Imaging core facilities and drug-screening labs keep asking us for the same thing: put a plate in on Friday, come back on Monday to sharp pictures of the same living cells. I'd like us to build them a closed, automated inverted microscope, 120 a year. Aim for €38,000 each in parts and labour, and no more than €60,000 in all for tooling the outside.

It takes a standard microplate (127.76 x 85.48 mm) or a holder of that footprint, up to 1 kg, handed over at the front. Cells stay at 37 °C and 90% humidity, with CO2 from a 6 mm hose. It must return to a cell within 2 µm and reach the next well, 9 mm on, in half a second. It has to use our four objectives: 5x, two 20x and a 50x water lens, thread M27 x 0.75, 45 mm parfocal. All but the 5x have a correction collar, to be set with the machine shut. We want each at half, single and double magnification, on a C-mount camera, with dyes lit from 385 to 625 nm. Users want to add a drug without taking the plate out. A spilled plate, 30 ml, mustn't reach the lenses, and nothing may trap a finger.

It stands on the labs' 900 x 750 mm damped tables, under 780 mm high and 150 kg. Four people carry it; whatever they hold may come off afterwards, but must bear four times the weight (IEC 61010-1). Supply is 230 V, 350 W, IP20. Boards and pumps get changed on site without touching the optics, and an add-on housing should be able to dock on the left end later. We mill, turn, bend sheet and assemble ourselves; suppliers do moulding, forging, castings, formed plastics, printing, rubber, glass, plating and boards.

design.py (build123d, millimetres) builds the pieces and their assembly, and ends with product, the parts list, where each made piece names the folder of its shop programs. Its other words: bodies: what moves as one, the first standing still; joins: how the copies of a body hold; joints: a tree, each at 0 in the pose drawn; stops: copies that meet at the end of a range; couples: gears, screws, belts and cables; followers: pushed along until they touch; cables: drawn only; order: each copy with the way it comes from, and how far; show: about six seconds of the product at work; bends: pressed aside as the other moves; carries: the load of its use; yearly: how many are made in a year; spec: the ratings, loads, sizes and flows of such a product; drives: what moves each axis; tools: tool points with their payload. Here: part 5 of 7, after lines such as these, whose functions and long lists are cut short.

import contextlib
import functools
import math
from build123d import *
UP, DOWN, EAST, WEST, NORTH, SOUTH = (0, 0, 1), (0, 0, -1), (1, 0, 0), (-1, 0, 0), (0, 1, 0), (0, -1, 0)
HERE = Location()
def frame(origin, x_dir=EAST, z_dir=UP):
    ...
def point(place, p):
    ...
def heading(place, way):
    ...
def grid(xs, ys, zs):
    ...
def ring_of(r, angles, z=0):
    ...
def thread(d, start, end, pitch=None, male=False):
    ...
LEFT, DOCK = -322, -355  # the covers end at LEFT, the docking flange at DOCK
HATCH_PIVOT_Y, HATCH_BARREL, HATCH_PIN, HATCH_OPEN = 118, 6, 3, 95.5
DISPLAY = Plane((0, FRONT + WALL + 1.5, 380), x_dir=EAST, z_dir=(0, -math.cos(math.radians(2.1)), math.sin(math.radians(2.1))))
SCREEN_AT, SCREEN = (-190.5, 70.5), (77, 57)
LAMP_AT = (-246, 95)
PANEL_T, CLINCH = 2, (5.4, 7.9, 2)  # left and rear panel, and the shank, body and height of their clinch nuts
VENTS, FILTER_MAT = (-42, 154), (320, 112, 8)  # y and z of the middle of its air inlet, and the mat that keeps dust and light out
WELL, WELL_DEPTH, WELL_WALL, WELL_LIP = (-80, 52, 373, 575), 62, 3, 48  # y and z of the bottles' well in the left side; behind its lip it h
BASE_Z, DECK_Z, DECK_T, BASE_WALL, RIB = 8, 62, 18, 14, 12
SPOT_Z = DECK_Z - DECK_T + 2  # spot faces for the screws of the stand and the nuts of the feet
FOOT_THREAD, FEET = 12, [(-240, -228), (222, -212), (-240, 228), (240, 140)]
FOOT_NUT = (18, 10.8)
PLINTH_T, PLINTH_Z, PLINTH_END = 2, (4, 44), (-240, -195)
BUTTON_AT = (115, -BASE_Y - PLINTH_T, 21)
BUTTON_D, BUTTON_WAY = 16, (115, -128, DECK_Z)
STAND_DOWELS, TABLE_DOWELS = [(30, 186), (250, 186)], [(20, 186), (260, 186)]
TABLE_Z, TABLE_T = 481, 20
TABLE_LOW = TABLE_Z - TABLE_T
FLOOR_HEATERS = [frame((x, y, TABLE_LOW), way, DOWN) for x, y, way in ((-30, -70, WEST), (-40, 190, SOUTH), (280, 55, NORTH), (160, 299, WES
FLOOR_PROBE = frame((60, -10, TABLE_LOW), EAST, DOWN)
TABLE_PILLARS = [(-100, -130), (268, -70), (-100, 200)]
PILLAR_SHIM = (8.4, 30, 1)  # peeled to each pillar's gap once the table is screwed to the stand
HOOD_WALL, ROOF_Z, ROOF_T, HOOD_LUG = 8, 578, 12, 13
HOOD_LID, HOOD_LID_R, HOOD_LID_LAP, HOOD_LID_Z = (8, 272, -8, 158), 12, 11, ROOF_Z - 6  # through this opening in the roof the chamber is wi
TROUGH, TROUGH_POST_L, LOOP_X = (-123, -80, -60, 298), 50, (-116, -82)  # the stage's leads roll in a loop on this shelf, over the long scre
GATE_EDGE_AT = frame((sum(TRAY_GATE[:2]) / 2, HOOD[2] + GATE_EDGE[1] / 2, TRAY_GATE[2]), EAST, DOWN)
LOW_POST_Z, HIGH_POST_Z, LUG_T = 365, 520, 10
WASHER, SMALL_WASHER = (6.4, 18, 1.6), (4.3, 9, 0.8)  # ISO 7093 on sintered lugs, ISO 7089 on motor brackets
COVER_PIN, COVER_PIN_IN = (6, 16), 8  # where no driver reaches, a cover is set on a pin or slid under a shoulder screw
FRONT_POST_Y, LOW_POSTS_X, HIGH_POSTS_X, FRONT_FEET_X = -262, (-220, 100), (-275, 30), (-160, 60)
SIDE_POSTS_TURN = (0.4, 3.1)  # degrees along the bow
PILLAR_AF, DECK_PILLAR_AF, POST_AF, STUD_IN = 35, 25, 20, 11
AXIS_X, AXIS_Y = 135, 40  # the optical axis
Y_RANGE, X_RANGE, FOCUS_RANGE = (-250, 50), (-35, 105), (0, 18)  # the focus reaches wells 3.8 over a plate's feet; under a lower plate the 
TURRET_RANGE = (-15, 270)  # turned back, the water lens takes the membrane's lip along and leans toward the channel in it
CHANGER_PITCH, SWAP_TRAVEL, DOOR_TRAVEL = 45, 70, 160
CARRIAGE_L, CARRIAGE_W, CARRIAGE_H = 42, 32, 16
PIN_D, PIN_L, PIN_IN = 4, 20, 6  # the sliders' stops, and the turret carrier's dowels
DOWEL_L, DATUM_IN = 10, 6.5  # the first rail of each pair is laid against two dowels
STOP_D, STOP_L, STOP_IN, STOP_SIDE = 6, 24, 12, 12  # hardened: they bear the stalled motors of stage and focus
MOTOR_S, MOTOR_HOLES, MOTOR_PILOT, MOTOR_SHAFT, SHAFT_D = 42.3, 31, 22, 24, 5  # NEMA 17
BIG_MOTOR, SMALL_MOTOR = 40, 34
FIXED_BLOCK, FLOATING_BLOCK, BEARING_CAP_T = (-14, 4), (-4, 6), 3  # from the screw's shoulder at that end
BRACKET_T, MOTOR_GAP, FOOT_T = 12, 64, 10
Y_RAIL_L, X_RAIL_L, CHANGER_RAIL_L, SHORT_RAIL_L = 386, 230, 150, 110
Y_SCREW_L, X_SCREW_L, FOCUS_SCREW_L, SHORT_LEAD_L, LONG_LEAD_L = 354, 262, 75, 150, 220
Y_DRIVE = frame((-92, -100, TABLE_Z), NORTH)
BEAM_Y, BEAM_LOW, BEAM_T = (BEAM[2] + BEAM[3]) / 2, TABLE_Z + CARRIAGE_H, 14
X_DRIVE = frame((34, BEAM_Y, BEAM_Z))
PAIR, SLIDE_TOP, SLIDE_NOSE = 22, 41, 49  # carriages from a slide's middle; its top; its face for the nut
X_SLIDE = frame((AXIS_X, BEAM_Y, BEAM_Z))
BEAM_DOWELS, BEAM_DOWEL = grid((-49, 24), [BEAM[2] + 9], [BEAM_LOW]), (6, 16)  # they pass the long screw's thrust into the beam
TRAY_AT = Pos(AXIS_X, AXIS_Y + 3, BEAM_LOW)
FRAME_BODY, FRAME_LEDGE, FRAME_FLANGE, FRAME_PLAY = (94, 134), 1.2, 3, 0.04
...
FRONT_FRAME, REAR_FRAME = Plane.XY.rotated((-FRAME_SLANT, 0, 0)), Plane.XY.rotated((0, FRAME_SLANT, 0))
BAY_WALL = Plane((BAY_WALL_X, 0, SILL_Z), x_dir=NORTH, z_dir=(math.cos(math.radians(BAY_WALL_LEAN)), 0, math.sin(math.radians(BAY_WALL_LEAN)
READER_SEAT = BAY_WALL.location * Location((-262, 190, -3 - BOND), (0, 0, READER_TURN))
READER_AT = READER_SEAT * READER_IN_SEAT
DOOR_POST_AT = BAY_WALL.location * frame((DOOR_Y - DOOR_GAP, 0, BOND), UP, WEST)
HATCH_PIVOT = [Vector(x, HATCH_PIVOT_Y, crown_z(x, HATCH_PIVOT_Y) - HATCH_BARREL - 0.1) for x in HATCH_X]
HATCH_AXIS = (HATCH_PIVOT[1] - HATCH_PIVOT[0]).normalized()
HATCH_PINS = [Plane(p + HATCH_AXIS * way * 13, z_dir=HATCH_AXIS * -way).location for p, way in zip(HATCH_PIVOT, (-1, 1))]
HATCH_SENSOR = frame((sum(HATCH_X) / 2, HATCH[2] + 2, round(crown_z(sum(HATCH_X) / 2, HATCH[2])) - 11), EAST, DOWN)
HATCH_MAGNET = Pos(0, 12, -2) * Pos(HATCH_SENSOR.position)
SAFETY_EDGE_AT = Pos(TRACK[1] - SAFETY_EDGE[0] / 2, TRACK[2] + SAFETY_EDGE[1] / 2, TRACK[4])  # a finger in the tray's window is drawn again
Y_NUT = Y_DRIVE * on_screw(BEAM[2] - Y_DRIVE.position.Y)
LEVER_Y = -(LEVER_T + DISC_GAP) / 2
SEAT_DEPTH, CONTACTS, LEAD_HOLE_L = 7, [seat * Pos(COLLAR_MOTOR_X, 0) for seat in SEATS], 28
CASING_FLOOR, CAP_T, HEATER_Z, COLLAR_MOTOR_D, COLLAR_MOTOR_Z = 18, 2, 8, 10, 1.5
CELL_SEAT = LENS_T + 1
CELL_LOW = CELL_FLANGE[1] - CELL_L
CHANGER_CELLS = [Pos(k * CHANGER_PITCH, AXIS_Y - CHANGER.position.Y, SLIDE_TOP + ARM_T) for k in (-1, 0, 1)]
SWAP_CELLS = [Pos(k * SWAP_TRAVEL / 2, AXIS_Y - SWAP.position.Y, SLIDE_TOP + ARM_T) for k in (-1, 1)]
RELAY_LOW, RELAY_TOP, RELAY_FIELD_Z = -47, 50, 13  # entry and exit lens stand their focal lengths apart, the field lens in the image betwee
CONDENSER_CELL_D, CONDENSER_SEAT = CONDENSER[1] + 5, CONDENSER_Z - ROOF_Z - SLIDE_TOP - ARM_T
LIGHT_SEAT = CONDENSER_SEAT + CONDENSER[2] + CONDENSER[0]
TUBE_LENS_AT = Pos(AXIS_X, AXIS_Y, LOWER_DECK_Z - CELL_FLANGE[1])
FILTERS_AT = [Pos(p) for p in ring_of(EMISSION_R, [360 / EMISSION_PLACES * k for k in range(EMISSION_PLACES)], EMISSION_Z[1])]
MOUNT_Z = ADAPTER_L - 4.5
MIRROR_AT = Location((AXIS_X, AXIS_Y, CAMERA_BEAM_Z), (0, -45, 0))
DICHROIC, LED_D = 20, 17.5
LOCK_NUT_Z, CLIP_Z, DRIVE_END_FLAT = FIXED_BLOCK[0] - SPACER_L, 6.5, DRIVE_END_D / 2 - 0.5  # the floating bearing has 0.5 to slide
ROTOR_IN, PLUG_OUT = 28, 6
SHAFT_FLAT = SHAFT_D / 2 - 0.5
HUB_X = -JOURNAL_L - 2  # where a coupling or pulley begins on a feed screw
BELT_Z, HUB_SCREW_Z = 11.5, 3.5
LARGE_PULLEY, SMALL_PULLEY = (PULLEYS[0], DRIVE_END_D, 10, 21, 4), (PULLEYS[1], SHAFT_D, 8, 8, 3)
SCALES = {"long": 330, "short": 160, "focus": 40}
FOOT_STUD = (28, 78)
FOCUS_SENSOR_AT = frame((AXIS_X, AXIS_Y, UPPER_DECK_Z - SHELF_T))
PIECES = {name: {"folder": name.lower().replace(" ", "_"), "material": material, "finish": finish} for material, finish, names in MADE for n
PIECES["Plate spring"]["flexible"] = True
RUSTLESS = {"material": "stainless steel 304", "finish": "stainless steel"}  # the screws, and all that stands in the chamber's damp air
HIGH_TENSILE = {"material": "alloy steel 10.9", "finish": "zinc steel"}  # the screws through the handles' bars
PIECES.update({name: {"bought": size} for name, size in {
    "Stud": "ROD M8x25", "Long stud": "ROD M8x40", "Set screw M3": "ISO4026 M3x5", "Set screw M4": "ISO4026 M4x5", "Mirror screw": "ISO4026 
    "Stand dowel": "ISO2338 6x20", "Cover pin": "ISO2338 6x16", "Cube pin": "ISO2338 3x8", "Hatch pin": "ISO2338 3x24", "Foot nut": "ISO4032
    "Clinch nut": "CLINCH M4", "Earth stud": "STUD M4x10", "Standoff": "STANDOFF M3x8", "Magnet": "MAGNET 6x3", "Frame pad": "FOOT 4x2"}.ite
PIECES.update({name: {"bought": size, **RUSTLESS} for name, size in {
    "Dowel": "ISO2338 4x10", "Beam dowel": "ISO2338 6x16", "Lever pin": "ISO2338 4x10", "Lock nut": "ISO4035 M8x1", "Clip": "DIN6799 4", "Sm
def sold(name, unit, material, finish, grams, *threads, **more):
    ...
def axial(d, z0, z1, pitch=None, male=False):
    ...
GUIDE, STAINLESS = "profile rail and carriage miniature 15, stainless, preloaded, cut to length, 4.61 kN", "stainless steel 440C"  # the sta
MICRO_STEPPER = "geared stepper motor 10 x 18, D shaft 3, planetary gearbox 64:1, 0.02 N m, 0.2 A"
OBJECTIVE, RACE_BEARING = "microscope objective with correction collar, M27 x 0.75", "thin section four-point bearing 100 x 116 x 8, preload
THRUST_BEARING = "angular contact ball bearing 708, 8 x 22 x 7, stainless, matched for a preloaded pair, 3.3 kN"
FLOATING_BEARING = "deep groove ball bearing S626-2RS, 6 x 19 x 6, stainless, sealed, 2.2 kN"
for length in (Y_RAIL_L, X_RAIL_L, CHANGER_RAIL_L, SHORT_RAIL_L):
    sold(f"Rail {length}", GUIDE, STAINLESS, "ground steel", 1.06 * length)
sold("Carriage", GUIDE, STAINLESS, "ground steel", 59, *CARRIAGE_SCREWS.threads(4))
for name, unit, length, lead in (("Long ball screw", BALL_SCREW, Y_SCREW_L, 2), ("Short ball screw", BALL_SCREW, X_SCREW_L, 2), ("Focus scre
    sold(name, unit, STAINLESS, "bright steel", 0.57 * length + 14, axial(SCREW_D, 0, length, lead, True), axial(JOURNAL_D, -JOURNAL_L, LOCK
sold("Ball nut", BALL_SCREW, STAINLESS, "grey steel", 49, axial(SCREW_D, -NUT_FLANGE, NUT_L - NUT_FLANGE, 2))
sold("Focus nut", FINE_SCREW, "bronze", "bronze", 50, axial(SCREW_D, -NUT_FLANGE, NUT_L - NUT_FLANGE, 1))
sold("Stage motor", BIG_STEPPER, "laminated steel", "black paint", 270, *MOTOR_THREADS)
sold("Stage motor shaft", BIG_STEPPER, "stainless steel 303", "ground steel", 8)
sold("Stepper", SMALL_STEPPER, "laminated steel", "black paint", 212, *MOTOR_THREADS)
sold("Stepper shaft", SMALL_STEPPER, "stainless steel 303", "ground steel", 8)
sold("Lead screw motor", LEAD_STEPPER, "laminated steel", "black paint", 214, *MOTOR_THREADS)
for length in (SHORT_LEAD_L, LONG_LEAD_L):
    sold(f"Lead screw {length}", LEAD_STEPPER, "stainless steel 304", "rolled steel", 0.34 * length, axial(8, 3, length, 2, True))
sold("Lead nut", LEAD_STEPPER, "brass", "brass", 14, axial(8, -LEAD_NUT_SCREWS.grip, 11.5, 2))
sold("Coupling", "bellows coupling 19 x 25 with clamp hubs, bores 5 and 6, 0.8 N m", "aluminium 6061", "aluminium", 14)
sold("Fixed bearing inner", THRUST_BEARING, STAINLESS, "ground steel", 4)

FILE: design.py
sold("Fixed bearing outer", THRUST_BEARING, STAINLESS, "ground steel", 8)
sold("Floating bearing inner", FLOATING_BEARING, STAINLESS, "ground steel", 2.4)
sold("Floating bearing outer", FLOATING_BEARING, STAINLESS, "ground steel", 5.7)
for name, (teeth, hole, hub, _, screw), grams in (("Large pulley", LARGE_PULLEY, 33), ("Small pulley", SMALL_PULLEY, 6)):
    sold(name, f"timing pulley GT2, {teeth} teeth, 6 mm belt, bore {hole}", "aluminium 6061", "aluminium", grams, *[thread(screw, *[ring_of(r, [a], HUB_SCREW_Z)[0] for r in (hole / 2, hub)]) for a in (0, 90)])
sold("Stop pin", "hardened dowel pin 6 m6 x 24, stainless, ISO 8734 C1", "stainless steel 420, hardened, 52 HRC", "ground steel", 5.3)
sold("Shoulder screw", "shoulder screw 8 x 12, M6, ISO 7379, 12.9", "alloy steel 12.9", "blackened steel", 11.9, axial(6, -2.6, -11, male=True))
sold("Belt", "timing belt round-tooth 2 mm, 6 wide, endless, 280 long, 140 teeth", "rubber", "black rubber", 2.1, flexible=True)
for name, length in SCALES.items():
    sold(f"{name.capitalize()} scale", f"absolute glass scale {length} long, self-adhesive", "glass", "gold", 0.054 * length)
sold("Read head", "absolute optical encoder read head, 10 nm, clock and data lines, 5 V 0.1 A", "zinc", "black paint", 18)
sold("Hall sensor", "Hall sensor switch 3 mT in a flat housing, 5 V 10 mA", "PBT", "black plastic", 3)
sold("Proximity sensor", "inductive proximity sensor, side face, 4 mm, 5 V 10 mA", "PBT", "black plastic", 5)
sold("Ring sensor", "magnetic encoder read head, absolute, clock and data lines, 5 V 50 mA", "PBT", "black plastic", 3)
sold("Shaft encoder", "magnetic encoder for the back of a NEMA 17, absolute, clock and data lines, 5 V 20 mA", "PBT", "black plastic", 8)
sold("Level sensor", "capacitive level sensor, self-adhesive, 5 V 5 mA", "PBT", "black plastic", 3)
sold("Safety edge", "miniature safety edge switch, normally closed, 3 N, push-in foot, 5 V", "TPE", "black rubber", 10)
sold("Gate edge", "miniature safety edge switch, normally closed, 3 N, self-adhesive, 5 V", "TPE", "black rubber", 7)
BALL_PLUNGER = "ball plunger M6 x 14, slot, steel, 7 to 14 N"
sold("Detent plunger", BALL_PLUNGER, "mild steel", "blackened steel", 2.36, axial(PLUNGER[0], -PLUNGER[1], 0, male=True))
sold("Detent ball", BALL_PLUNGER, "hardened steel", "hardened steel", 0.18)
sold("Disc spring", "disc spring DIN 2093 A, 8 x 4.2 x 0.4, 210 N", "stainless steel 301", "stainless steel", 0.11)
sold("Pillar shim", "laminated shim washer 8.4 x 30 x 1", "stainless steel 304", "stainless steel", 5.1)
sold("Table pad", "insulating washer 8.4 x 36 x 3, epoxy glass", "FR4", "green plastic", 5.3)
sold("Turret bearing inner", RACE_BEARING, "bearing steel", "ground steel", 65)
sold("Turret bearing outer", RACE_BEARING, "bearing steel", "ground steel", 70)
sold("Encoder ring", "magnetic encoder ring 106 x 88, absolute, two tracks", "bonded ferrite", "dark grey plastic", 24)
for name in WORKING_DISTANCE:
    sold(f"Objective {name}", OBJECTIVE if name != "5x" else "microscope objective 5x/0.35, M27 x 0.75", "brass", "chrome", 130, axial(OBJECTIVE_THREAD, -5, 0, 0.75, True))
sold("Correction collar", OBJECTIVE, "brass", "chrome", 16)
sold("Collar motor", MICRO_STEPPER, "steel", "bright steel", 8)
sold("Collar motor shaft", MICRO_STEPPER, "stainless steel 303", "ground steel", 0.3)
sold("Objective heater", "ring heater 24 V 3 W, PTC that holds 38 C, with thermal fuse", "aluminium 6061", "amber plastic", 4)
sold("Contact ring", "flat slip ring disc 60 x 30 x 1, six gold tracks, 1 A", "FR4", "gold", 4)
sold("Contact block", "spring-pin connector 13 round, six gold pins, stroke 1, 1 A", "PBT", "black plastic", 1.5)
CAPSULE = "capsule slip ring 15.5 x 26, 18 ways, gold on gold, 2 A, with leads, shaft 8 with two flats"
sold("Slip ring", CAPSULE, "PBT", "black plastic", 7)
sold("Slip ring shaft", CAPSULE, "PBT", "black plastic", 2.5)
for name, focal_length in FOCAL_LENGTHS.items():
    sold(name, f"lens 30 x 7, focal length {focal_length}, coated", "glass", "clear", 11)
for name, (focal_length, d) in RELAY_LENSES.items():
    sold(name, f"lens {d} x 7, focal length {focal_length}, coated", "glass", "clear", 0.011 * d * d)
sold("Condenser lens", "aspheric condenser lens 80 x 24, high-index glass, focal length 50, coated", "glass", "clear", 250)
sold("Heated window", "glass window 80 x 3 with a hole of 12, ITO heater 24 V 3 W, with thermostat and thermal fuse", "glass", "clear", 37)
sold("Septum", "pre-slit septum 12 x 3, clear silicone", "silicone", "clear", 0.4)
sold("Field lens", "lens 25 x 4, focal length 250, coated", "glass", "clear", 4.7)
sold("Transmitted light LED", "LED module 725 nm in four quadrants, I2C, 84 across, 50 lit, 24 V 1 W", "aluminium 6061", "aluminium", 60)
sold("Splitter cube", "fluorescence filter cube with multiband beam splitter 25.5 x 36", "aluminium 6061", "black paint", 52)
sold("Emission filter", "emission filter 25, mounted in a cell with a C-mount thread, 1 inch x 32", "glass", "#4a8f6a glass", 6, axial(FILTER_THREAD, -2.5, 0, male=True))
sold("Port plug", "rubber blanking plug 36, with a grip", "rubber EPDM", "black rubber", 11)
sold("Keeper", "steel disc 6 x 2, counterpart for a magnet, nickel plated", "mild steel", "chrome", 0.44)
sold("Mirror", "front surface mirror 36 x 28 x 5", "glass", "chrome", 12.6)
sold("Dichroic cube", "dichroic beam combiner cube 20", "glass", "clear", 20)
sold("LED module", "LED module with collimator, 17.5 across, 385 to 625 nm, 24 V 3 W", "aluminium 6061", "aluminium", 4)
sold("Focus sensor", "infrared focus sensor module with beam splitter, 5 V 0.4 A", "aluminium 6061", "black paint", 160, *FOCUS_SENSOR_SCREWS.at(FOCUS_SENSOR_AT.inverse()).threads(7))
sold("Camera", "monochrome microscope camera, C-mount, USB 3 with a second USB lead for power, trigger output, 5 V 7 W", "aluminium 6061", "#274a8c paint", 500, axial(C_MOUNT[0], 0, 6, C_MOUNT[1]))
sold("Overview camera", "USB camera 29 x 29 with wide-angle lens, 5 V 1.5 W", "zinc", "black paint", 55)
sold("Overview lamp", "LED ring light 56 x 18, white, potted, 24 V 2 W", "aluminium 6061", "white plastic", 16)
sold("Barcode reader", "barcode imager module 22 x 12 x 14, 5 V 1 W", "PC", "black plastic", 5)
sold("Temperature probe", "NTC 10k screw-in temperature probe M5", "stainless steel 304", "stainless steel", 5, axial(5, -8, 0, male=True))
sold("Wet sensor", "conductive leak probe M5, two electrodes, with O-ring, 5 V", "stainless steel 316", "stainless steel", 5, axial(5, -8, 0, male=True))
sold("Hose barb", "hose fitting M5, barb 4, with O-ring", "stainless steel 316", "stainless steel", 3.4, axial(5, -4.5, 0, male=True))
sold("Cannula", "capillary tube 1.3 x 0.9, 10 long", "stainless steel 316", "stainless steel", 0.05)
sold("Gas port", "push-in bulkhead fitting M12 x 1, 6 mm tube at both ends, 10 bar", "brass", "nickel", 17, axial(12, -14, 0, 1, True))
sold("Port nut", "hex lock nut M12x1, 15 across flats, 2.5 high", "brass", "nickel", 1.7, axial(12, 0, 2.5, 1))
sold("Grommet", "rubber sleeve grommet for a 12.5 mm hole, bore 5", "rubber EPDM", "black rubber", 1.6)
for name, length in (("Panel post", PANEL_POST_L), ("Trough post", TROUGH_POST_L)):
    sold(name, f"hexagon standoff M4, {length} long, with a stud of 8, nickel plated", "brass", "nickel", 0.35 * length, axial(4, -8, 0, male=True), axial(4, length - 8, length))
sold("Chamber heater", "heating mat 24 V 50 W, self-adhesive, with thermostat and thermal fuse", "polyimide", "amber plastic", 35)
sold("Floor heater", "heating mat 200 x 34, 24 V 24 W, self-adhesive, foam-backed, with thermostat and thermal fuse", "silicone", "#b5482c plastic", 22)
sold("Microplate", "microplate, 96 wells, glass bottom", "PS", "#202024 plastic", 60, prop=True)
sold("Power supply", "enclosed power supply with PFC, 100 to 240 V, 24 V 13.4 A 320 W, with terminal cover and mounting ears", "aluminium 5052", "aluminium", 760)
sold("Washer", "large washer ISO7093 M6, 18 x 1.6", "steel", "zinc steel", 2.8)
sold("Washer black", "large washer ISO7093 M6, 18 x 1.6, black", "steel", "blackened steel", 2.8)
sold("Spacer", "spacer sleeve 4.3 x 8 x 20", "aluminium 6061", "aluminium", 2)
sold("Pump", "peristaltic pump 24 V 5 W", "PA6", "white plastic", 110, *PUMP_SCREWS.threads(7))
sold("Bottle", "bottle 250 ml with hose cap", "PP", "#e8ecee plastic", 36)
sold("Fan", "axial fan 92 x 92 x 25, 24 V 2.9 W, 87 m3/h", "PBT", "black plastic", 85)
sold("Fan mount", "anti-vibration fan mount, pull-through", "silicone", "black rubber", 0.3)
sold("Filter mat", "filter mat G3, black, 320 x 112 x 8", "foam", "black foam", 8)

sold("Blower", "radial fan 40 x 40 x 10, coated against damp, 24 V 1 W", "PBT", "black plastic", 12)
sold("Mains inlet", "IEC 60320 C14 inlet with two-pole switch and fuse T 6.3 A, 250 V, with insulating boot", "PA6", "black plastic", 32)
sold("Data socket", "USB 3 panel feed-through socket", "zinc", "nickel", 22)
sold("Earth terminal", "crimp ring terminal M4, 0.5-1.5 mm2", "copper", "tin", 0.6)
sold("Standby button", "panel push button 16, momentary, 24 V 1 A", "stainless steel 304", "#303134 paint", 14, axial(BUTTON_D, -14, 0, 1, True))
sold("Button nut", "ring nut M16 x 1", "brass", "nickel", 2, axial(BUTTON_D, 0, 3, 1))
sold("Touchscreen", "touchscreen module 3.8 inch, 5 V 1.5 W", "PC", "#3a4046 plastic", 70)
sold("Status lamp", "LED signal lamp 7, 5 V 20 mA", "PC", "#3a4046 plastic", 2)
sold("Foot", "swivel levelling foot, stud M12 x 50, base 50, 28 high, 450 kg", "steel", "black plastic", 85, axial(FOOT_THREAD, *FOOT_STUD, male=True))

# ---------------------------------------------------------------- order of assembly
PLACES, BODIES, JOINS, STEPS, RIDING = {}, {"frame": []}, [], [[]], ["frame"]
JOINTS, STOPS, COUPLES, FOLLOWERS, DRIVES, BENDS = [], [], [], [], [], []


def copy(piece, places=HERE, body=None):
    """Names for further copies of a piece, on the body that is being built."""
    places, known = places if isinstance(places, list) else [places], PLACES.setdefault(piece, [])
    names = [f"{piece}-{len(known) + k + 1}" for k in range(len(places))]
    known += places
    BODIES.setdefault(body or RIDING[-1], []).extend(names)
    return names


def step(names, way=UP, travel=60):
    STEPS[-1].append({"put": names, "path": way} if isinstance(way, list) else {"put": names, "from": list(way), "travel": travel})


def put(piece, places=HERE, way=UP, travel=60, body=None, **joins):
    """One step. press=, glue=, weld=, clamp= or rests= names the copy that the new ones are joined to."""
    names = copy(piece, places, body)
    step(names, way, travel)
    JOINS.extend([name, other, kind] for name in names for kind, other in joins.items())
    return names[0]


def fasten(screws, *way_out, washer=False, grade=RUSTLESS):
    size = f"{screws.d}x{screws.length}"
    name, standard = {"Cap": (f"Cap screw M{size}", f"ISO4762 M{size}"), "Button": (f"Button screw M{size}", f"ISO7380 M{size}"), "Countersunk": (f"Countersunk screw M{size}", f"ISO10642 M{size}"),
                      "Tapping": (f"Tapping screw {size}", f"TAPPING {size}")}[screws.head]
    name += " black" * screws.black
    PIECES[name] = {"bought": standard, **grade, **({"finish": "blackened steel"} if screws.black else {})}
    seats = [Plane(p, z_dir=screws.way).location for p in screws.raised(screws.grip)]
    way = [list(Vector(screws.way) * (screws.length + 1)), *way_out] if way_out else screws.way
    under, (_, _, thick) = ("Washer", WASHER) if screws.d == 6 else ("Small washer", SMALL_WASHER)
    if washer:
        put(under + " black" * screws.black, seats, way, screws.length + 1)
    put(name, [seat * Pos(0, 0, thick * washer) for seat in seats], way, screws.length + 1)


def behind(screws, depth=0):
    """Seats for the screws' nuts."""
    return [Plane(p, z_dir=-Vector(screws.way)).location for p in screws.raised(-depth)]


@contextlib.contextmanager
def riding(body):
    RIDING.append(body)
    yield
    RIDING.pop()


@contextlib.contextmanager
def aside(name, way=UP, travel=60):
    STEPS.append([])
    yield
    steps = STEPS.pop()
    STEPS[-1].append({"group": name, "steps": steps})
    step(["@" + name], way, travel)


def joint(name, kind, place, way, span=None, on=None, **more):
    """A joint that moves the body of the same name."""
    JOINTS.append({"name": name, "type": kind, "on": on or RIDING[-1], "moves": name, "at": list(place.position), "axis": list(heading(place, way)), **({"range": list(span)} if span else {}), **more})


def drive(name, motor, rated, peak, speed):
    DRIVES.append({"joint": name, "by": motor, "rated": rated, "peak": peak, "speed": speed, "brake": False})


def stop_pins(points, way, name, span, struck, piece="Stop pin", depth=STOP_IN):
    for p, end, other in zip(points, span, struck):
        pin = put(piece, Plane(p, z_dir=way).location * Pos(0, 0, -depth), way, 20, press=struck[2])
        STOPS.append({"joint": name, "at": end, "between": [other, pin]})


def dowels(points, way, depth, seat):
    put("Dowel", [Plane(p, z_dir=way).location * Pos(0, 0, -depth) for p in points], way, 15, press=seat)


def lay_rail(length, seat, carriages, body):
    up = heading(seat, UP)
    put(f"Rail {length}", seat, up, 30)
    fasten(rail_screws(length).at(seat))
    return [put("Carriage", place, heading(seat, EAST), round(length / 2 + 25 - point(seat.inverse(), place.position)[0]), body) for place in carriages]


def stepper(kind, place, body, shaft=None, turn=0):
    motor = copy(kind, place) + copy(shaft or kind + " shaft", place * Rot(0, 0, turn), body)
    return motor


def feed_screw(seat, screw, nut, nut_at, slide, turns, length):
    """A feed screw with its nut and its fixed bearings; the screw's body is named after the slide."""
    body, back, up = slide + " screw", heading(seat, WEST), heading(seat, UP)
    unit = copy(screw, seat * on_screw(0), body) + copy(nut, nut_at, slide)
    step(unit, back, length + 20)
    with riding(slide):
        fasten(NUT_SCREWS.at(nut_at))
    with aside(slide + " fixed bearing", back, 45):
        housing = put("Fixed block", seat, up)
        for x in (FIXED_BLOCK[0] / 2, FIXED_BLOCK[0]):
            rings = copy("Fixed bearing outer", seat * on_screw(x)) + copy("Fixed bearing inner", seat * on_screw(x), body)
            step(rings, back, 20)
            JOINS.append([rings[0], housing, "press"])
        put("Bearing cap", seat, back, 10)
        fasten(BEARING_CAP_SCREWS.at(seat))
    fasten(FIXED_SCREWS.at(seat))
    put("Bearing spacer", seat * on_screw(LOCK_NUT_Z), back, 25, body)
    put("Lock nut", seat * on_screw(LOCK_NUT_Z - 4), back, 20, body)
    joint(body, "hinge", seat * on_screw(0), UP)
    COUPLES.append({"follows": body, "drive": slide, "ratio": turns, "between": unit, "unit": True})
    return unit[0]


def stage_drive(seat, name, length, nut_at, slide):
    body, ahead, back = slide + " screw", heading(seat, EAST), heading(seat, WEST)
    screw = feed_screw(seat, name, "Ball nut", nut_at, slide, -180, length)
    with aside(slide + " floating bearing", ahead, 15):
        housing = put("Floating block", seat * Pos(length, 0))
        rings = copy("Floating bearing outer", seat * on_screw(length)) + copy("Floating bearing inner", seat * on_screw(length), body)
        step(rings, ahead, 12)
        JOINS.append([rings[0], housing, "press"])
    fasten(FLOATING_SCREWS.at(seat * Pos(length, 0)))
    put("Clip", seat * on_screw(length + CLIP_Z), UP, 10, body)
    coupling = put("Coupling", seat * on_screw(HUB_X) * Rot(180, 0, 0), back, 15, body, clamp=screw)
    bracket = seat * Pos(-MOTOR_GAP, 0)
    with aside(slide + " motor", back, 30):
        put("Motor bracket", bracket)
        motor = stepper("Stage motor", bracket * on_screw(0), body)
        step(motor, back, 30)
        fasten(MOTOR_SCREWS.at(bracket * on_screw(0)))
    fasten(BRACKET_SCREWS.at(bracket), washer=True)
    JOINS.append([coupling, motor[1], "clamp"])
    drive(slide, motor, 300, 590, 50)


def slider(name, span, speed, bed, **more):
    """One of the three sliders, up to the block that takes its arm. Gives that block's place."""
    seat, rail, _, stands, motor_x, length = SLIDERS[name]
    here, bracket, body = seat * Pos(stands, 0), seat * Pos(motor_x, 0), name + " screw"
    carriage, = lay_rail(rail, seat, [here], name)
    stop_pins(slider_stops(name), UP, name, span, (carriage, carriage, bed), "Slider stop", PIN_IN)
    put("Proximity sensor", home_sensor(name))
    fasten(SENSOR_SCREW.at(home_sensor(name)))
    with riding(name):
        put("Slider", here)
        fasten(CARRIAGE_SCREWS.at(here))
        nut = put("Lead nut", here * on_screw(-SLIDER_HALF), WEST, 20)
        fasten(LEAD_NUT_SCREWS.at(here * on_screw(-SLIDER_HALF)))
    with aside(name + " motor", WEST, 60):
        put("Motor bracket", bracket)
        motor = stepper("Lead screw motor", bracket * on_screw(0), body, f"Lead screw {length}")
        step(motor, WEST, length + 5)
        fasten(MOTOR_SCREWS.at(bracket * on_screw(0)))
    fasten(BRACKET_SCREWS.at(bracket), washer=True)
    joint(name, "slide", here * Pos(0, 0, CARRIAGE_H), EAST, span, **more)
    joint(body, "hinge", bracket * on_screw(0), UP)
    COUPLES.append({"follows": body, "drive": name, "ratio": -45, "between": [motor[1], nut], "unit": True})
    drive(name, motor, *((20, 30) if name == "shutter" else (40, 60)), speed)  # the shutter runs at half current, so that it can't hurt a finger
    return here


def set_screw(place, z, body, tip=SHAFT_FLAT, d=3, travel=8):
    put(f"Set screw M{d}", place * Location((tip + 5, 0, z), (0, 90, 0)), heading(place, EAST), travel, body)


def pulley(name, sizes, place, body):
    """One set screw bears on the shaft's flat, the other a quarter turn on."""
    _, hole, _, _, d = sizes
    wheel = put(name, place, DOWN, 20, body)
    set_screw(place, HUB_SCREW_Z, body, hole / 2 - 0.5, d)
    set_screw(place * Rot(0, 0, 90), HUB_SCREW_Z, body, hole / 2, d)
    return wheel


def lens_cell(name, place, arm, upper, lower):
    with aside(name):
        cell = put("Lens cell", place, glue=arm)
        if upper:
            put(upper, place * Pos(0, 0, CELL_FLANGE[1] - CELL_SEAT), UP, 12, glue=cell)
        if lower:
            put(lower, place * Location((0, 0, CELL_LOW + CELL_SEAT), (180, 0, 0)), DOWN, 12, glue=cell)


def on_studs(piece, points, z=DECK_Z):
    put(piece, [Pos(x, y, z) for x, y in points], UP, 20)


def frame_and_focus_drive():
    base = put("Base")
    for k, (x, y) in enumerate(FEET):
        with aside(f"foot {k + 1}", DOWN, 75):
            put("Foot", Pos(x, y, 0))
            put("Foot nut", Pos(x, y, SPOT_Z - FOOT_NUT[1]), UP, 50)
    put("Stand dowel", [Pos(x, y, DECK_Z - 10) for x, y in STAND_DOWELS], UP, 15, press=base)
    stand = put("Stand", HERE, UP, 20)
    fasten(STAND_SCREWS)
    put("Stand dowel", [Pos(x, y, TABLE_LOW - 10) for x, y in TABLE_DOWELS], UP, 15, press=stand)
    dowels(datum_pins(SHORT_RAIL_L, FOCUS_RAILS[0]), SOUTH, DATUM_IN, stand)
    carriages = [lay_rail(SHORT_RAIL_L, rail, [FOCUS_SLIDE * c for c in pair], "focus") for rail, pair in zip(FOCUS_RAILS, FOCUS_CARRIAGES)]
    stop_pins(FOCUS_STOPS, SOUTH, "focus", FOCUS_RANGE, (*carriages[0], stand))
    put("Focus scale", FOCUS_SLIDE * Pos(FOCUS_RANGE[1] / 2, 0), SOUTH, glue=stand)
    with riding("focus"):
        with aside("focus slide", SOUTH):
            slide = put("Focus slide", FOCUS_SLIDE)
            put("Read head", FOCUS_SLIDE * SLIDE_HEAD, NORTH)
            fasten(HEAD_SCREWS.at(FOCUS_SLIDE * SLIDE_HEAD))
            put("Carrier dowel", [TURRET * frame(p, EAST, SOUTH) * Pos(0, 0, -PIN_IN) for p in CARRIER_DOWELS], SOUTH, 15, press=slide)
        fasten(CARRIAGE_SCREWS.at(*[FOCUS_SLIDE * c for c in sum(FOCUS_CARRIAGES, [])]))
    joint("focus", "slide", FOCUS_SLIDE * Pos(0, 0, CARRIAGE_H), EAST, FOCUS_RANGE)
    feed_screw(FOCUS_DRIVE, "Focus screw", "Focus nut", FOCUS_SLIDE * on_screw(-SLIDE_NOSE), "focus", -360, FOCUS_SCREW_L)
    pulley_at = FOCUS_DRIVE * on_screw(HUB_X) * Rot(0, 180, 0)
    large = pulley("Large pulley", LARGE_PULLEY, pulley_at, "focus screw")
    with aside("focus motor", SOUTH):
        put("Motor bracket", FOCUS_MOTOR)
        with aside("focus motor with its pulley", UP, 30):
            motor = stepper("Stepper", FOCUS_MOTOR * on_screw(0), "focus motor", turn=180)
            step(motor)
            small = pulley("Small pulley", SMALL_PULLEY, pulley_at * Pos(0, BELT_SPAN), "focus motor")
        fasten(MOTOR_SCREWS.at(FOCUS_MOTOR * on_screw(0)))
    fasten(BRACKET_SCREWS.at(FOCUS_MOTOR), washer=True)
    belt = copy("Belt", pulley_at)
    STEPS[-1].append({"put": belt, "in_place": "wound"})  # laid over both pulleys while the bracket is loose, then tensioned by it
    joint("focus motor", "hinge", FOCUS_MOTOR * on_screw(0), UP)
    COUPLES.append({"follows": "focus motor", "drive": "focus screw", "between": [small, large], "belt": belt[0]})
    drive("focus", motor, 400, 800, 4)
    put("Stud", [Pos(x, y, z + 25 - STUD_IN) for x, y, z in STUDS], UP, 15)


def lower_optics():
    with aside("mirror"):
        put("Mirror holder")
        put("Mirror screw", [seat * Pos(0, 0, MIRROR_PUSH_L - MIRROR_DIMPLE) for seat in MIRROR_PUSH], EAST, 15)
        with aside("mirror seat", WEST, 10):
            put("Mirror", MIRROR_AT, heading(MIRROR_AT, UP), 10, glue=put("Mirror seat"))
        fasten(MIRROR_PULL)
    fasten(MIRROR_SCREWS)
    with aside("emission module"):
        put("Emission housing", EMISSION)
        motor = stepper("Stepper", EMISSION, "emission wheel")
        step(motor, EAST, 30)
        fasten(SUNK_MOTOR_SCREWS.at(EMISSION))
        put("Hall sensor", EMISSION_SENSOR, EAST)
        fasten(SENSOR_SCREW.at(EMISSION_SENSOR))
        with riding("emission wheel"), aside("emission wheel", WEST, 30):
            wheel = put("Emission wheel", EMISSION)
            put("Magnet", EMISSION * EMISSION_MAGNET, EAST, 10, glue=wheel)
        set_screw(EMISSION, SET_SCREW_Z["emission"], "emission wheel")
        fasten(KEY_PLUG.at(EMISSION))
        put("Emission filter", [EMISSION * seat for seat in FILTERS_AT], WEST, 20, "emission wheel")
        plate = put("Camera plate", EMISSION, WEST)
        fasten(CAMERA_PLATE_SCREWS.at(EMISSION))
        put("Camera adapter", EMISSION * ADAPTER_AT, WEST)
        set_screw(EMISSION * ADAPTER_AT, -CAMERA_PLATE_T / 2, "frame", ADAPTER_D / 2, 4, 14)
        put("Camera", EMISSION * ADAPTER_AT * Pos(0, 0, MOUNT_Z), WEST, 10)
        put("Port plug", EMISSION * FILTER_PORT, WEST, 60, press=plate)
    fasten(HOUSING_SCREWS)
    put("Beam hood", HERE, UP, 115)
    fasten(BEAM_HOOD_SCREWS)
    joint("emission wheel", "hinge", EMISSION, UP)
    drive("emission wheel", motor, 0.13, 0.26, 500)
    on_studs("Lower pillar", DECK_PILLARS)
    put("Long stud", [Pos(x, y, LOWER_DECK_Z + 14) for x, y in DECK_PILLARS], UP, 20)
    with aside("light source"):
        plate = put("Lower deck")
        lens_cell("tube lens", TUBE_LENS_AT, plate, "Tube lens", None)
        motor = stepper("Stepper", SPLITTER_AT, "splitter wheel")
        step(motor, DOWN, 30)
        fasten(SUNK_MOTOR_SCREWS.at(SPLITTER_AT))
        put("Shaft encoder", ENCODER_AT, DOWN, 10, glue=motor[0])
        with riding("splitter wheel"), aside("splitter wheel"):
            wheel = put("Splitter wheel", SPLITTER_AT)
            for k, seat in enumerate(CUBES_AT):
                put("Cube pin", [SPLITTER_AT * seat * Pos(x, y, SPLITTER_Z[0] - SPLITTER_Z[1]) for x, y, _ in CUBE_PINS], UP, 10, press=wheel)
                magnets = [put("Magnet", SPLITTER_AT * seat * Pos(x, y, -MAGNET[1]), UP, 10, glue=wheel) for x, y, _ in CUBE_MAGNETS]
                with aside(f"cube {k + 1}", UP, 10):
                    cube = put("Splitter cube", SPLITTER_AT * seat)
                    keepers = [put("Keeper", SPLITTER_AT * seat * Pos(p), DOWN, 10, glue=cube) for p in CUBE_MAGNETS]
                JOINS.extend([keeper, magnet, "magnet"] for keeper, magnet in zip(keepers, magnets))
        set_screw(SPLITTER_AT, SET_SCREW_Z["splitter"], "splitter wheel")
        with aside("LED box"):
            box = put("LED box")
            put("Field lens", frame((LED_BOX[1], AXIS_Y, LED_BEAM_Z), NORTH, EAST), EAST, 10, glue=box)
        fasten(LED_BOX_SCREWS)
        put("Dichroic cube", [Pos(x, AXIS_Y, LED_BEAM_Z - DICHROIC / 2) for x in LEDS_X], UP, 40, glue=box)
        with aside("LED row", NORTH, 15):
            sink = put("Heat sink")
            put("LED module", [frame((x, LED_BOX[3], LED_BEAM_Z), EAST, SOUTH) for x in LEDS_X], SOUTH, 15, glue=sink)
        fasten(HEAT_SINK_SCREWS)
        put("LED lid")
        fasten(LED_LID_SCREWS)
    joint("splitter wheel", "hinge", SPLITTER_AT, UP)
    drive("splitter wheel", motor, 0.13, 0.26, 360)
    on_studs("Upper pillar", DECK_PILLARS, LOWER_DECK_Z)
    with aside("magnification changer", SOUTH, 200):
        plate = put("Upper deck")
        put("Focus sensor", FOCUS_SENSOR_AT, DOWN)
        fasten(FOCUS_SENSOR_SCREWS)
        here = slider("changer", (-CHANGER_PITCH, CHANGER_PITCH), 45, plate)
        with riding("changer"):
            arm = put("Changer arm", here)
            fasten(ARM_SCREWS.at(here))
            half, single, double = [here * seat for seat in CHANGER_CELLS]
            with aside("changer 0.5x"):  # afocal; it turns the image by 180 degrees
                cell = put("Relay cell", half, glue=arm)
                put("Relay field lens", half * Pos(0, 0, RELAY_FIELD_Z), UP, 40, glue=cell)
                put("Relay entry lens", half * Pos(0, 0, RELAY_TOP - LENS_T), UP, 12, glue=cell)
                put("Relay exit lens", half * Location((0, 0, RELAY_LOW + LENS_T), (180, 0, 0)), DOWN, 12, glue=cell)
            lens_cell("changer 1x", single, arm, None, None)
            lens_cell("changer 2x", double, arm, "Converging lens", "Diverging lens")  # afocal
    fasten(UPPER_DECK_SCREWS)


def objective(name, seat):
    up, collar, pinion = heading(seat, UP), "correction " + name, "correction pinion " + name
    with aside("objective " + name, up, 20):
        casing = put("Objective casing", seat)
        put("Objective heater", seat * Pos(0, 0, HEATER_Z), up, 30, glue=casing)
        barrel = copy("Objective " + name, seat)
        if name == "5x":
            step(barrel, up)
        else:
            shaft_at = seat * Location((COLLAR_MOTOR_X, 0, 0), (0, 0, 180 / COLLAR_PINION))
            motor = stepper("Collar motor", shaft_at, pinion)
            step(motor, up, 35)
            small = put("Collar pinion", shaft_at, up, 12, pinion, glue=motor[1])
            ring = copy("Correction collar", seat, collar)
            step(barrel + ring, up)
            large = put("Collar gear", seat, up, 30, collar, glue=ring[0])
            JOINS.append([motor[0], casing, "glue"])
            joint(collar, "hinge", seat * Pos(0, 0, COLLAR_Z[0]), UP, (-60, 60))
            joint(pinion, "hinge", shaft_at * Pos(0, 0, COLLAR_Z[0]), UP)
            COUPLES.append({"follows": pinion, "drive": collar, "ratio": -COLLAR_TEETH / COLLAR_PINION, "between": [small, large]})
            drive(collar, motor, 0.05, 0.09, 60)
        JOINS.append([barrel[0], casing, "glue"])
        put("Contact ring", seat * Pos(0, 0, CONTACT_GAP), heading(seat, DOWN), 10, glue=casing)
        JOINS.append([put("Casing cap", seat, up, 25, glue=casing), barrel[0], "glue"])

def turret():
    up, down, pinion_at = heading(TURRET, UP), heading(TURRET, DOWN), TURRET * TURRET_MOTOR * Rot(0, 0, 180 / TURRET_PINION)
    with riding("focus"):
        with aside("turret", SOUTH, 200):
            put("Turret carrier", TURRET)
            motor = stepper("Stepper", TURRET * TURRET_MOTOR, "turret pinion", turn=180 / TURRET_PINION)
            step(motor, down, 30)
            fasten(SUNK_MOTOR_SCREWS.at(TURRET * TURRET_MOTOR))
            small = put("Turret pinion", pinion_at, up, 20, "turret pinion")
            set_screw(pinion_at, SET_SCREW_Z["pinion"], "turret pinion")
            race = TURRET * Pos(0, 0, RACE_Z[0])
            rings = copy("Turret bearing outer", race) + copy("Turret bearing inner", race, "turret")
            step(rings, up, 20)
            put("Bearing retainer", TURRET, up, 20)
            fasten(RETAINER_SCREWS.at(TURRET))
            with riding("turret"):
                with aside("turret wheel", up, 30):
                    wheel = put("Turret", TURRET)
                    dowels([point(TURRET, p) for p in DETENT_DOWELS], down, DOWEL_L - DETENT_T, wheel)
                    detents = put("Detent ring", TURRET, down, 20, glue=wheel)
                    slip_ring = copy("Slip ring", TURRET * SLIP_RING_AT) + copy("Slip ring shaft", TURRET * SLIP_RING_AT, "focus")
                    step(slip_ring, down, 20)
                    JOINS.append([slip_ring[0], wheel, "glue"])  # epoxy
                    for seat in CONTACTS:
                        put("Contact block", TURRET * seat, heading(TURRET * seat, UP), 10, glue=wheel)
                clamp = put("Turret clamp", TURRET, down, 20)
                fasten(TURRET_CLAMP_SCREWS.at(TURRET))
                put("Encoder ring", TURRET * Pos(0, 0, CARRIER_LOW + 0.5), down, 10, glue=clamp)
                for name, seat in zip(WORKING_DISTANCE, SEATS):
                    objective(name, TURRET * seat)
            plunger = copy("Detent plunger", TURRET * PLUNGER_AT) + copy("Detent ball", TURRET * PLUNGER_AT * Pos(0, 0, -BALL_IN), "detent")
            step(plunger, down, 20)
            put("Ring sensor", TURRET * TURRET_SENSOR, down, 15)
            fasten(SENSOR_SCREW.at(TURRET * TURRET_SENSOR))
            put("Slip ring arm", TURRET * SLIP_ARM_AT, down, 15)
            fasten(SLIP_ARM_SCREWS.at(TURRET * SLIP_ARM_AT))
        fasten(CARRIER_SCREWS.at(TURRET))
        joint("turret", "hinge", race, UP, TURRET_RANGE)
        joint("turret pinion", "hinge", pinion_at, UP)
        joint("detent", "slide", TURRET * PLUNGER_AT, DOWN, (-BALL_IN, BALL_STROKE - BALL_IN))
    FOLLOWERS.append({"joint": "detent", "between": [plunger[1], detents], "toward": -1})
    COUPLES.append({"follows": "turret pinion", "drive": "turret", "ratio": -TURRET_TEETH / TURRET_PINION, "between": [small, wheel]})
    drive("turret", motor, 1, 2, 90)


def sample_tray():
    with aside("tray", SOUTH):
        tray = put("Tray", TRAY_AT)
        put("Tray bracket")
        fasten(TRAY_SCREWS.at(TRAY_AT))
        put("Temperature probe", TRAY_AT * PROBE_AT, UP, 10)
        with aside("sample frame"):
            holder = put("Sample frame", TRAY_AT)
            put("Plate spring", TRAY_AT * PLATE_CORNER, UP, 15)
            fasten(LEAF_SCREW.at(TRAY_AT * PLATE_CORNER))
        for side, seat in zip(("left lever", "right lever"), POSTS_AT):
            pivot = TRAY_AT * seat * frame((0, LEVER_Y + LEVER_T, PIVOT_H), EAST, SOUTH)
            pad = put("Frame pad", TRAY_AT * seat * frame((PAD_X, 0, FRAME_FLANGE - PAD_SINK), EAST, DOWN), UP, 5, glue=holder)
            with aside(side, UP, 25):
                post = put("Lever post", TRAY_AT * seat, glue=tray)
                lever = put("Cam lever", pivot, UP, 15, side)
                washer = put("Disc spring", pivot * Rot(180, 0, 0), UP, 15)
                put("Lever pin", pivot * Pos(0, 0, LEVER_T + LEVER_Y - LEVER_PIN_L / 2), heading(pivot, UP), 15, press=post)
            joint(side, "hinge", pivot, UP, (0, 90), holds_by=[washer, lever])
            BENDS.append([pad, lever])
            STOPS.extend([{"joint": side, "at": 0, "between": [lever, holder]}, {"joint": side, "at": 90, "between": [lever, post]}])
    fasten(TRAY_BRACKET_SCREWS.at(X_SLIDE))
    put("Microplate", TRAY_AT * Pos(0, 0, FRAME_LEDGE), UP, 20, rests=holder)


def stage():
    on_studs("Table pillar", TABLE_PILLARS)
    on_studs("Pillar shim", TABLE_PILLARS, TABLE_LOW - PILLAR_SHIM[2])
    put("Table pad", [Pos(p) for p in TABLE_SCREWS.points], UP, 10)
    with aside("table"):
        table = put("Table")
        put("Floor heater", FLOOR_HEATERS, DOWN, 10, glue=table)
        put("Temperature probe", FLOOR_PROBE, DOWN, 10)
    fasten(TABLE_SCREWS)
    fasten(PILLAR_SCREWS)
    with aside("immersion unit"):
        put("Feed pipe", HERE, UP, 30, glue=put("Drain plate"))
        put("Hose barb", frame((*BARB_AT, TABLE_Z), EAST, DOWN), DOWN, 10)
        put("Wet sensor", frame((*WET_SENSOR_AT, TABLE_Z), EAST, DOWN), DOWN, 10)
        with aside("membrane"):
            membrane = put("Membrane", MEMBRANE_AT)
            put("Cannula", MEMBRANE_AT * frame((0, FEED_END - CANNULA[2] / 2, LIP_Z), EAST, NORTH), NORTH, 7, press=membrane)
        put("Membrane clamp", MEMBRANE_AT)
        fasten(MEMBRANE_SCREWS.at(MEMBRANE_AT))
        BENDS.extend([membrane, f"Objective {name}-1"] for name in WORKING_DISTANCE)
    fasten(DRAIN_SCREWS)
    dowels(datum_pins(Y_RAIL_L, Y_RAILS[0]), UP, DATUM_IN, table)
    for rail, pair in zip(Y_RAILS, Y_CARRIAGES):
        lay_rail(Y_RAIL_L, rail, pair, "long axis")
    put("Long scale", [frame((head.position.X, head.position.Y + sum(Y_RANGE) / 2, TABLE_Z), NORTH) for head in Y_HEADS], glue=table)
    joint("long axis", "slide", Pos(AXIS_X, BEAM_Y, BEAM_LOW), NORTH, Y_RANGE, after={"shutter": -DOOR_TRAVEL, "short axis": X_RANGE[1]})
    with riding("long axis"):
        with aside("beam"):
            beam = put("Beam")
            put("Read head", Y_HEADS, DOWN)
            fasten(HEAD_SCREWS.at(*Y_HEADS))
            with aside("nut block", DOWN, 30):
                nut_block = put("Nut block")
                put("Beam dowel", [Pos(x, y, z - BEAM_DOWEL[1] / 2) for x, y, z in BEAM_DOWELS], UP, 15, press=nut_block)
            fasten(NUT_BLOCK_SCREWS)
            dowels(datum_pins(X_RAIL_L, X_RAILS[0]), UP, DATUM_IN, beam)
        fasten(CARRIAGE_SCREWS.at(*sum(Y_CARRIAGES, [])))
        carriages = [lay_rail(X_RAIL_L, rail, [X_SLIDE * c for c in pair], "short axis") for rail, pair in zip(X_RAILS, X_CARRIAGES)]
        stop_pins(X_STOPS, UP, "short axis", X_RANGE, (*carriages[0], beam))
        put("Short scale", X_SLIDE * Pos(sum(X_RANGE) / 2, 0), glue=beam)
        joint("short axis", "slide", X_SLIDE * Pos(0, 0, CARRIAGE_H), EAST, X_RANGE)
        with riding("short axis"):
            with aside("cross slide"):
                put("Cross slide", X_SLIDE)
                put("Read head", X_SLIDE * SLIDE_HEAD, DOWN)
                fasten(HEAD_SCREWS.at(X_SLIDE * SLIDE_HEAD))
            fasten(CARRIAGE_SCREWS.at(*[X_SLIDE * c for c in sum(X_CARRIAGES, [])]))
        stage_drive(X_DRIVE, "Short ball screw", X_SCREW_L, X_SLIDE * on_screw(-SLIDE_NOSE), "short axis")
    put("Thermal break", HERE, UP, 100)
    stage_drive(Y_DRIVE, "Long ball screw", Y_SCREW_L, Y_NUT, "long axis")
    stop_pins(Y_STOPS, UP, "long axis", Y_RANGE, (nut_block, nut_block, table))
    put("Trough post", [Pos(p) for p in TROUGH_SCREWS.raised(-TROUGH_POST_L)], UP, 10)
    put("Cable trough")
    fasten(TROUGH_SCREWS)
    with riding("long axis"):
        put("Lead bracket")
        fasten(LEAD_BRACKET_SCREWS)
    with riding("short axis"):
        sample_tray()


def chamber():
    with aside("chamber", UP, 100):
        bridge = put("Bridge")
        put("Chamber heater", HEATER_AT, DOWN, 100, glue=bridge)
        put("Blower", BLOWER_AT, DOWN, 100)
        fasten(BLOWER_SCREWS.at(BLOWER_AT))
        put("Gate edge", GATE_EDGE_AT, DOWN, 100, glue=bridge)
        dowels(HOOD_LID_DOWELS, UP, HOOD_LID_Z - ROOF_Z + ROOF_T, bridge)
        put("Cover pin", Pos(HUMP_LUG_AT) * Pos(0, 0, -COVER_PIN_IN), UP, 15, press=bridge)
    fasten(HOOD_SCREWS)
    put("Threshold", HERE, SOUTH, glue="Table-1")
    BENDS.append([put("Door gasket", HERE, SOUTH, glue=bridge), "Door-1"])
    put("Gate cover", HERE, UP, 70, glue=bridge)
    put("Cable plug", HERE, WEST, glue=bridge)
    put("Hose barb", Pos(GAS_AT), UP, 10)
    with aside("chamber lid"):
        lid = put("Chamber lid")
        window_at = Pos(AXIS_X, AXIS_Y, ROOF_Z - WINDOW[1])
        put("Septum", window_at, UP, 10, press=put("Heated window", window_at, UP, 10, glue=lid))
        put("Overview lamp", frame((*OVERVIEW_AT[:2], ROOF_Z - ROOF_T), EAST, DOWN), DOWN, 10, glue=lid)
        put("Overview camera", Pos(OVERVIEW_AT))
        fasten(OVERVIEW_SCREWS.at(Pos(OVERVIEW_AT)))
        here = slider("swap", (-SWAP_TRAVEL, 0), 40, lid)
        with riding("swap"):
            arm, light = put("Swap arm", here), here * SWAP_CELLS[0]
            fasten(ARM_SCREWS.at(here))
            with aside("light unit"):
                cell = put("Condenser cell", light, glue=arm)
                put("Condenser lens", light * Pos(0, 0, CONDENSER_SEAT), UP, 80, glue=cell)
                put("Transmitted light LED", light * Pos(0, 0, LIGHT_SEAT), UP, 12, glue=cell)
            put("Dispensing guide", here * SWAP_CELLS[1], glue=arm)
    fasten(HOOD_LID_SCREWS)
    here = slider("shutter", (-DOOR_TRAVEL, 0), 100, bridge)
    with riding("shutter"):
        with aside("door arm"):
            dowels(DOOR_DOWELS, SOUTH, PIN_IN, put("Door arm", here))
        fasten(ARM_SCREWS.at(here))
    put("Roof foam", glue=bridge)


BASE_EARTH = [Location(p, (0, 0, turn)) for k, turn in enumerate((90, 180)) for p in EARTH_SCREW.raised(k * RING_T)]


def earth(stud, panel):
    """A pressed stud, its ring on metal that is left bare, and its nut."""
    put("Earth stud", stud, heading(stud, DOWN), 15, press=panel)
    put("Earth terminal", stud * Pos(0, 0, PANEL_T), heading(stud, UP), 15)
    put("Stop nut M4", stud * Pos(0, 0, PANEL_T + RING_T), heading(stud, UP), 15)


def electronics_and_fluids():
    put("Earth terminal", BASE_EARTH[0], UP, 10)
    put("Earth terminal", BASE_EARTH[1], UP, 10)
    fasten(EARTH_SCREW)
    put("Grommet", Pos(BUTTON_WAY), UP, 15, press="Base-1")
    put("Spacer", [Pos(p) for p in E_TRAY_POINTS], UP, 10)
    with aside("electronics"):
        tray = put("Electronics tray")
        put("Standoff", [Pos(p) for p in BOARD_SCREWS.at(*BOARDS_AT).raised(-STANDOFF_L)], DOWN, 10, press=tray)
        put("Clinch nut", behind(SUPPLY_SCREWS.at(SUPPLY_AT), SHEET_T), DOWN, 5, press=tray)
        put("Power supply", SUPPLY_AT)
        fasten(SUPPLY_SCREWS.at(SUPPLY_AT))
        put("Driver board", BOARDS_AT[:3])
        put("Controller board", BOARDS_AT[3])
        fasten(BOARD_SCREWS.at(*BOARDS_AT))
    fasten(E_TRAY_SCREWS, [0, 0, 60], [-200, 0, 0])
    with aside("fluid rack"):
        put("Fluid rack")
        put("Pump", PUMPS_AT, NORTH)
        fasten(PUMP_SCREWS.at(*PUMPS_AT))
    fasten(RACK_SCREWS)


def plinth():
    with aside("plinth", SOUTH, 100):
        put("Plinth")
        seat = frame(BUTTON_AT, EAST, SOUTH)
        put("Standby button", seat, SOUTH, 30)
        put("Button nut", seat * Pos(0, 0, -PLINTH_T - 3), NORTH, 30)
    put("Port cover", HERE, EAST, 20)
    for screws in (*PLINTH_SCREWS, PORT_COVER_SCREWS):
        fasten(screws)


def right_posts():
    on_studs("Low post", POSTS["side"])
    put("Shoulder screw", Pos(*POSTS["side"][1], LOW_POST_Z), UP, 15)

def covers():
    """They go on when all is aligned. The right cover, top lid, hump and service cover each come off again with a straight driver."""
    on_studs("Low post", POSTS["front"])
    for x, y in POSTS["high"]:
        put("Cover pin", Pos(x, y, HIGH_POST_Z - COVER_PIN_IN), UP, 15, press=put("High post", Pos(x, y, DECK_Z), UP, 20))
    side_posts = list(map(along_bow, SIDE_POSTS_TURN))
    with aside("right cover", EAST, 120):
        shell = put("Right cover", SIDE_PULL.location)
        put("Side lug", side_posts, WEST, glue=shell)
        for name in ("Side foot lug", "Side rib", "Side infill"):
            put(name, HERE, WEST, glue=shell)
    fasten(SIDE_LUG_SCREW.at(side_posts[0]), washer=True)
    fasten(SIDE_FOOT_SCREWS, washer=True)
    low_posts, front_feet, high_posts = [[Pos(x, 0) for x in xs] for xs in (LOW_POSTS_X, FRONT_FEET_X, HIGH_POSTS_X)]
    with aside("lower front cover", SOUTH, 120):
        shell = put("Lower front cover", FRONT_PULL.location)
        put("Front lug", low_posts, NORTH, glue=shell)
        put("Front foot lug", front_feet, NORTH, glue=shell)
    fasten(LOW_LUG_SCREW.at(*low_posts), washer=True)
    fasten(FOOT_LUG_SCREW.at(*front_feet), washer=True)
    put("Shield", HERE, (1, -1, 0), 100)
    sill = put("Sill", HERE, UP, 300)
    fasten(CORNER_SCREWS, washer=True)
    put("Basin", HERE, UP, 220, rests=sill)
    with riding("shutter"):
        put("Door", HERE, [[0, -5, 0], [0, 0, 200]])
        fasten(DOOR_SCREWS)
    with aside("door track", EAST, 230):
        put("Safety edge", SAFETY_EDGE_AT, UP, 10, press=put("Door track"))
    fasten(TRACK_SCREWS)
    inward = heading(DISPLAY.location, DOWN)
    with aside("upper front cover", (-0.45, 0, 1), 360):
        shell = put("Upper front cover", BROW_PULL.location)
        put("Upper lug", high_posts, NORTH, glue=shell)
        put("End lug", HERE, NORTH, glue=shell)
        put("Lid ledge", HERE, DOWN, glue=shell)
        put("Hump ledge", HERE, DOWN, glue=shell)
        with aside("display", inward):
            carrier = put("Display carrier", glue=shell)
            band = put("Display band", DISPLAY.location, heading(DISPLAY.location, UP), glue=carrier)
            put("Display strip", DISPLAY.location, heading(DISPLAY.location, UP), glue=carrier)
            put("Touchscreen", DISPLAY.location * Pos(*SCREEN_AT), inward, glue=band)
            put("Status lamp", DISPLAY.location * Pos(*LAMP_AT), inward, glue=band)
        front_frame = put("Bay front frame", FRONT_FRAME.location, (1, 1, -1), glue=shell)
        into_bay, inward = heading(BAY_WALL.location, UP), heading(BAY_WALL.location, DOWN)
        with aside("bay wall", [[0, 10, -10], [0, 100, -100]]):
            wall = put("Bay wall", BAY_WALL.location, glue=front_frame)
            put("Reader window", BAY_WALL.location, into_bay, glue=wall)
            put("Barcode reader", READER_AT, inward, glue=put("Reader holder", READER_SEAT, inward, glue=wall))
            put("Door post", DOOR_POST_AT, into_bay, glue=wall)
    with aside("hump cover", UP, 260):
        shell = put("Hump cover", HUMP_PULL.location)
        put("Hump lug", HERE, WEST, glue=shell)
        for name in ("Hump rib", "Hump frame", "Hump leg"):
            put(name, HERE, DOWN, glue=shell)
        put("Bay rear frame", REAR_FRAME.location, (-1, -1, -1), glue=shell)
        with aside("hatch", DOWN):
            surround = put("Hatch frame", glue=shell)
            with riding("hatch"), aside("flap"):
                hatch = put("Hatch")
                put("Magnet", HATCH_MAGNET, DOWN, 10, glue=hatch)
            for seat in HATCH_PINS:
                put("Hatch pin", seat, heading(seat, DOWN), 26, glue=surround)
            put("Hall sensor", HATCH_SENSOR, DOWN, glue=surround)
    joint("hatch", "hinge", Plane(HATCH_PIVOT[0], z_dir=-HATCH_AXIS).location, UP, (0, HATCH_OPEN), holds_by="hand")  # its weight keeps it shut, and open past centre
    STOPS.extend([{"joint": "hatch", "at": 0, "between": [hatch, surround]}, {"joint": "hatch", "at": HATCH_OPEN, "between": [hatch, shell]}])
    fasten(HUMP_SCREWS, washer=True)
    with aside("left panel", WEST):
        panel = put("Left panel")
        for screws in (REAR_EDGE_SCREWS, SERVICE_SCREWS):
            put("Clinch nut", behind(screws, PANEL_T), tuple(-Vector(screws.way)), 5, press=panel)
        earth(PANEL_STUD, panel)
        put("Standoff", [frame(p, NORTH, EAST) for p in CLIMATE_STANDOFFS], WEST, 10, press=panel)
        put("Climate board", CLIMATE_AT, EAST)
        fasten(BOARD_SCREWS.at(CLIMATE_AT))
        well = put("Bottle well", HERE, EAST)
        fasten(WELL_SCREWS)
        put("Level sensor", LEVEL_SENSORS, EAST, 10, glue=well)
        for name, screws in zip(("Lower dock flange", "Upper dock flange"), DOCK_SCREWS):
            put(name, HERE, WEST)
            fasten(screws)
    fasten(LEFT_PANEL_SCREWS)
    fasten(END_LUG_SCREWS)
    put("Bottle", BOTTLES_AT, [[0, 0, WELL_LIP + 2], [-80, 0, 0]], rests=well)
    with aside("service cover", WEST):
        put("Filter mat", frame((LEFT, *VENTS), NORTH, EAST), EAST, 10, glue=put("Service cover"))
    fasten(SERVICE_SCREWS)
    put("Panel post", [frame(p, EAST, NORTH) for p in REAR_POST_SCREWS.raised(-PANEL_POST_L)], NORTH, 10)
    with aside("rear panel", NORTH, 80):
        panel = put("Rear panel")
        fans, sockets = [rear(*p) for p in FANS_AT], [rear(*p) for p in SOCKETS_AT]
        for seat in fans:
            mounts = [put("Fan mount", seat * Pos(p), NORTH, 15, press=panel) for p in FAN_HOLES]
            fan = put("Fan", seat * Pos(0, 0, -FAN_GAP), SOUTH)
            JOINS.extend([fan, mount, "press"] for mount in mounts)
        put("Mains inlet", rear(*INLET_AT), NORTH)
        put("Data socket", sockets, NORTH)
        fasten(FLANGE_SCREWS.at(rear(*INLET_AT), *sockets))
        put("Stop nut M3", behind(FLANGE_SCREWS.at(rear(*INLET_AT), *sockets)), SOUTH, 10)
        earth(INLET_STUD, panel)
        earth(SUPPLY_STUD, panel)
        put("Gas port", rear(*GAS_PORT_AT), NORTH, 25)
        put("Port nut", rear(*GAS_PORT_AT) * Pos(0, 0, -PANEL_T - 2.5), SOUTH, 25)
    for screws in (REAR_POST_SCREWS, REAR_EDGE_SCREWS, REAR_TABLE_SCREWS, HUMP_RIB_SCREWS, SIDE_RIB_SCREWS):
        fasten(screws)
    with aside("lid"):
        lid = put("Top lid")
        put("Lid block", LID_BLOCKS, DOWN, glue=lid)
    fasten(LID_SCREW.at(*LID_BLOCKS[:2]))
    fasten(LID_SCREW.at(*LID_BLOCKS[2:]))


def handles():
    for name, side in zip(("right handle", "left handle"), HANDLES):
        seats = [side * seat for seat in HANDLE_BLOCKS]
        with aside(name, heading(side, EAST)):
            bar = put("Handle bar", side)
            put("Handle tube", side, weld=bar)  # TIG all round: a fillet of 3 on top, a seal run below that leaves the tube open to drain; plated afterwards
            put("Handle block", seats, DOWN)
            fasten(BAR_SCREW.at(*seats), grade=HIGH_TENSILE)
        fasten(HANDLE_BLOCK_SCREWS.at(*seats))


for build in (frame_and_focus_drive, lower_optics, plinth, right_posts, turret, stage, chamber, electronics_and_fluids, covers, handles):
    build()


# ---------------------------------------------------------------- cables and hoses
SOCKET_FLOOR = 0.8  # JST wire-to-board sockets


def run(body, d, corners):
    """Points and directions along corners that one body carries, each corner rounded."""
    corners = [Vector(c) for c in corners]
    legs = [b - a for a, b in zip(corners, corners[1:])]
    found = [(corners[0], legs[0])]
    for k, (a, b) in enumerate(zip(legs, legs[1:])):
        room = min(a.length * (0.98 if k == 0 else 0.49), b.length * (0.98 if k == len(legs) - 2 else 0.49))
        cut = min(5 * d * math.tan(math.radians(a.get_angle(b)) / 2), room)
        found += [(corners[k + 1] - a.normalized() * cut, a), (corners[k + 1] + b.normalized() * cut, b)]
    return [[body, list(p), list(way.normalized())] for p, way in found + [(corners[-1], legs[-1])]]


def cable(d, corners, finish="grey plastic", on="frame", **moving):
    """corners lie on the body on; each further keyword names a body (_ for a blank) and the corners that it carries."""
    return {"d": d, "finish": finish, "through": run(on, d, corners) + [p for body, more in moving.items() for p in run(body.replace("_", " "), d, more)]}


def rising(start, *corners):
    return [start, (*start[:2], corners[0][2]), *corners]


def socket(board, place):
    return point(BOARDS_AT[board], (*place, BOARD_T + SOCKET_FLOOR))


def motor_socket(axis):
    return socket(axis // 4, MOTOR_SOCKETS[axis % 4])


def sensor_socket(axis):
    return socket(axis // 4, SENSOR_SOCKETS[axis % 4])


def control(name):
    return socket(3, CONTROL_SOCKETS[name])


def plug(place, out=22, length=SMALL_MOTOR):
    """The last two corners of a cable, up to a motor's socket."""
    return [point(place, (0, -MOTOR_S / 2 - PLUG_OUT - gap, 4.5 - length)) for gap in (out, 0)]


def tail(place, out=18, side=-1):
    return [point(place, (side * (10 + gap), 0, 3)) for gap in (out, 0)]


def level(x, y, corner):
    return (corner[0] if x is None else x, corner[1] if y is None else y, corner[2])


def from_the_left(start, end, y=None):
    """Up from a board, along x in the lane y, and in to the last corners."""
    return rising(start, level(LANE_X, y, end[0]), *([level(None, y, end[0])] if y is not None else []), *end)


def slider_cables(name, motor, sensor, *lane):
    """lane: the corners (x, y) that the home sensor's lead passes."""
    seat, _, _, _, motor_x, _ = SLIDERS[name]
    socket_in, sensor_in = plug(seat * Pos(motor_x, 0) * on_screw(0)), tail(home_sensor(name))
    return [cable(3.5, from_the_left(motor_socket(motor), socket_in) if name != "shutter" else rising(motor_socket(motor), *socket_in)),
            cable(SHEATHED, rising(sensor_socket(sensor), *[level(x, y, sensor_in[0]) for x, y in lane], *sensor_in))]


def slip_ring_lead(k, start):
    """From a board to the focus slide, through the lug of the slip ring's arm, and up into its standing shaft."""
    arm, lane = TURRET * SLIP_ARM_AT, 349 + 4 * k
    tier, side, _ = grid(*[(-OBJECTIVE_LEAD / 2, OBJECTIVE_LEAD / 2)] * 2, [0])[k]
    return cable(OBJECTIVE_LEAD, rising(start, (LANE_X, -40, lane + 8), (-40, -40, lane + 8)),
                 focus=[(60, -40, lane), (175 + 2 * side, -40, lane), *[point(arm, (x, side, tier - SLIP_CLIP_DROP)) for x in (SLIP_CLIP[1] + 8 + side, tier)],
                        point(TURRET * SLIP_RING_AT, (tier, side, -SLIP_SHAFT[1]))])
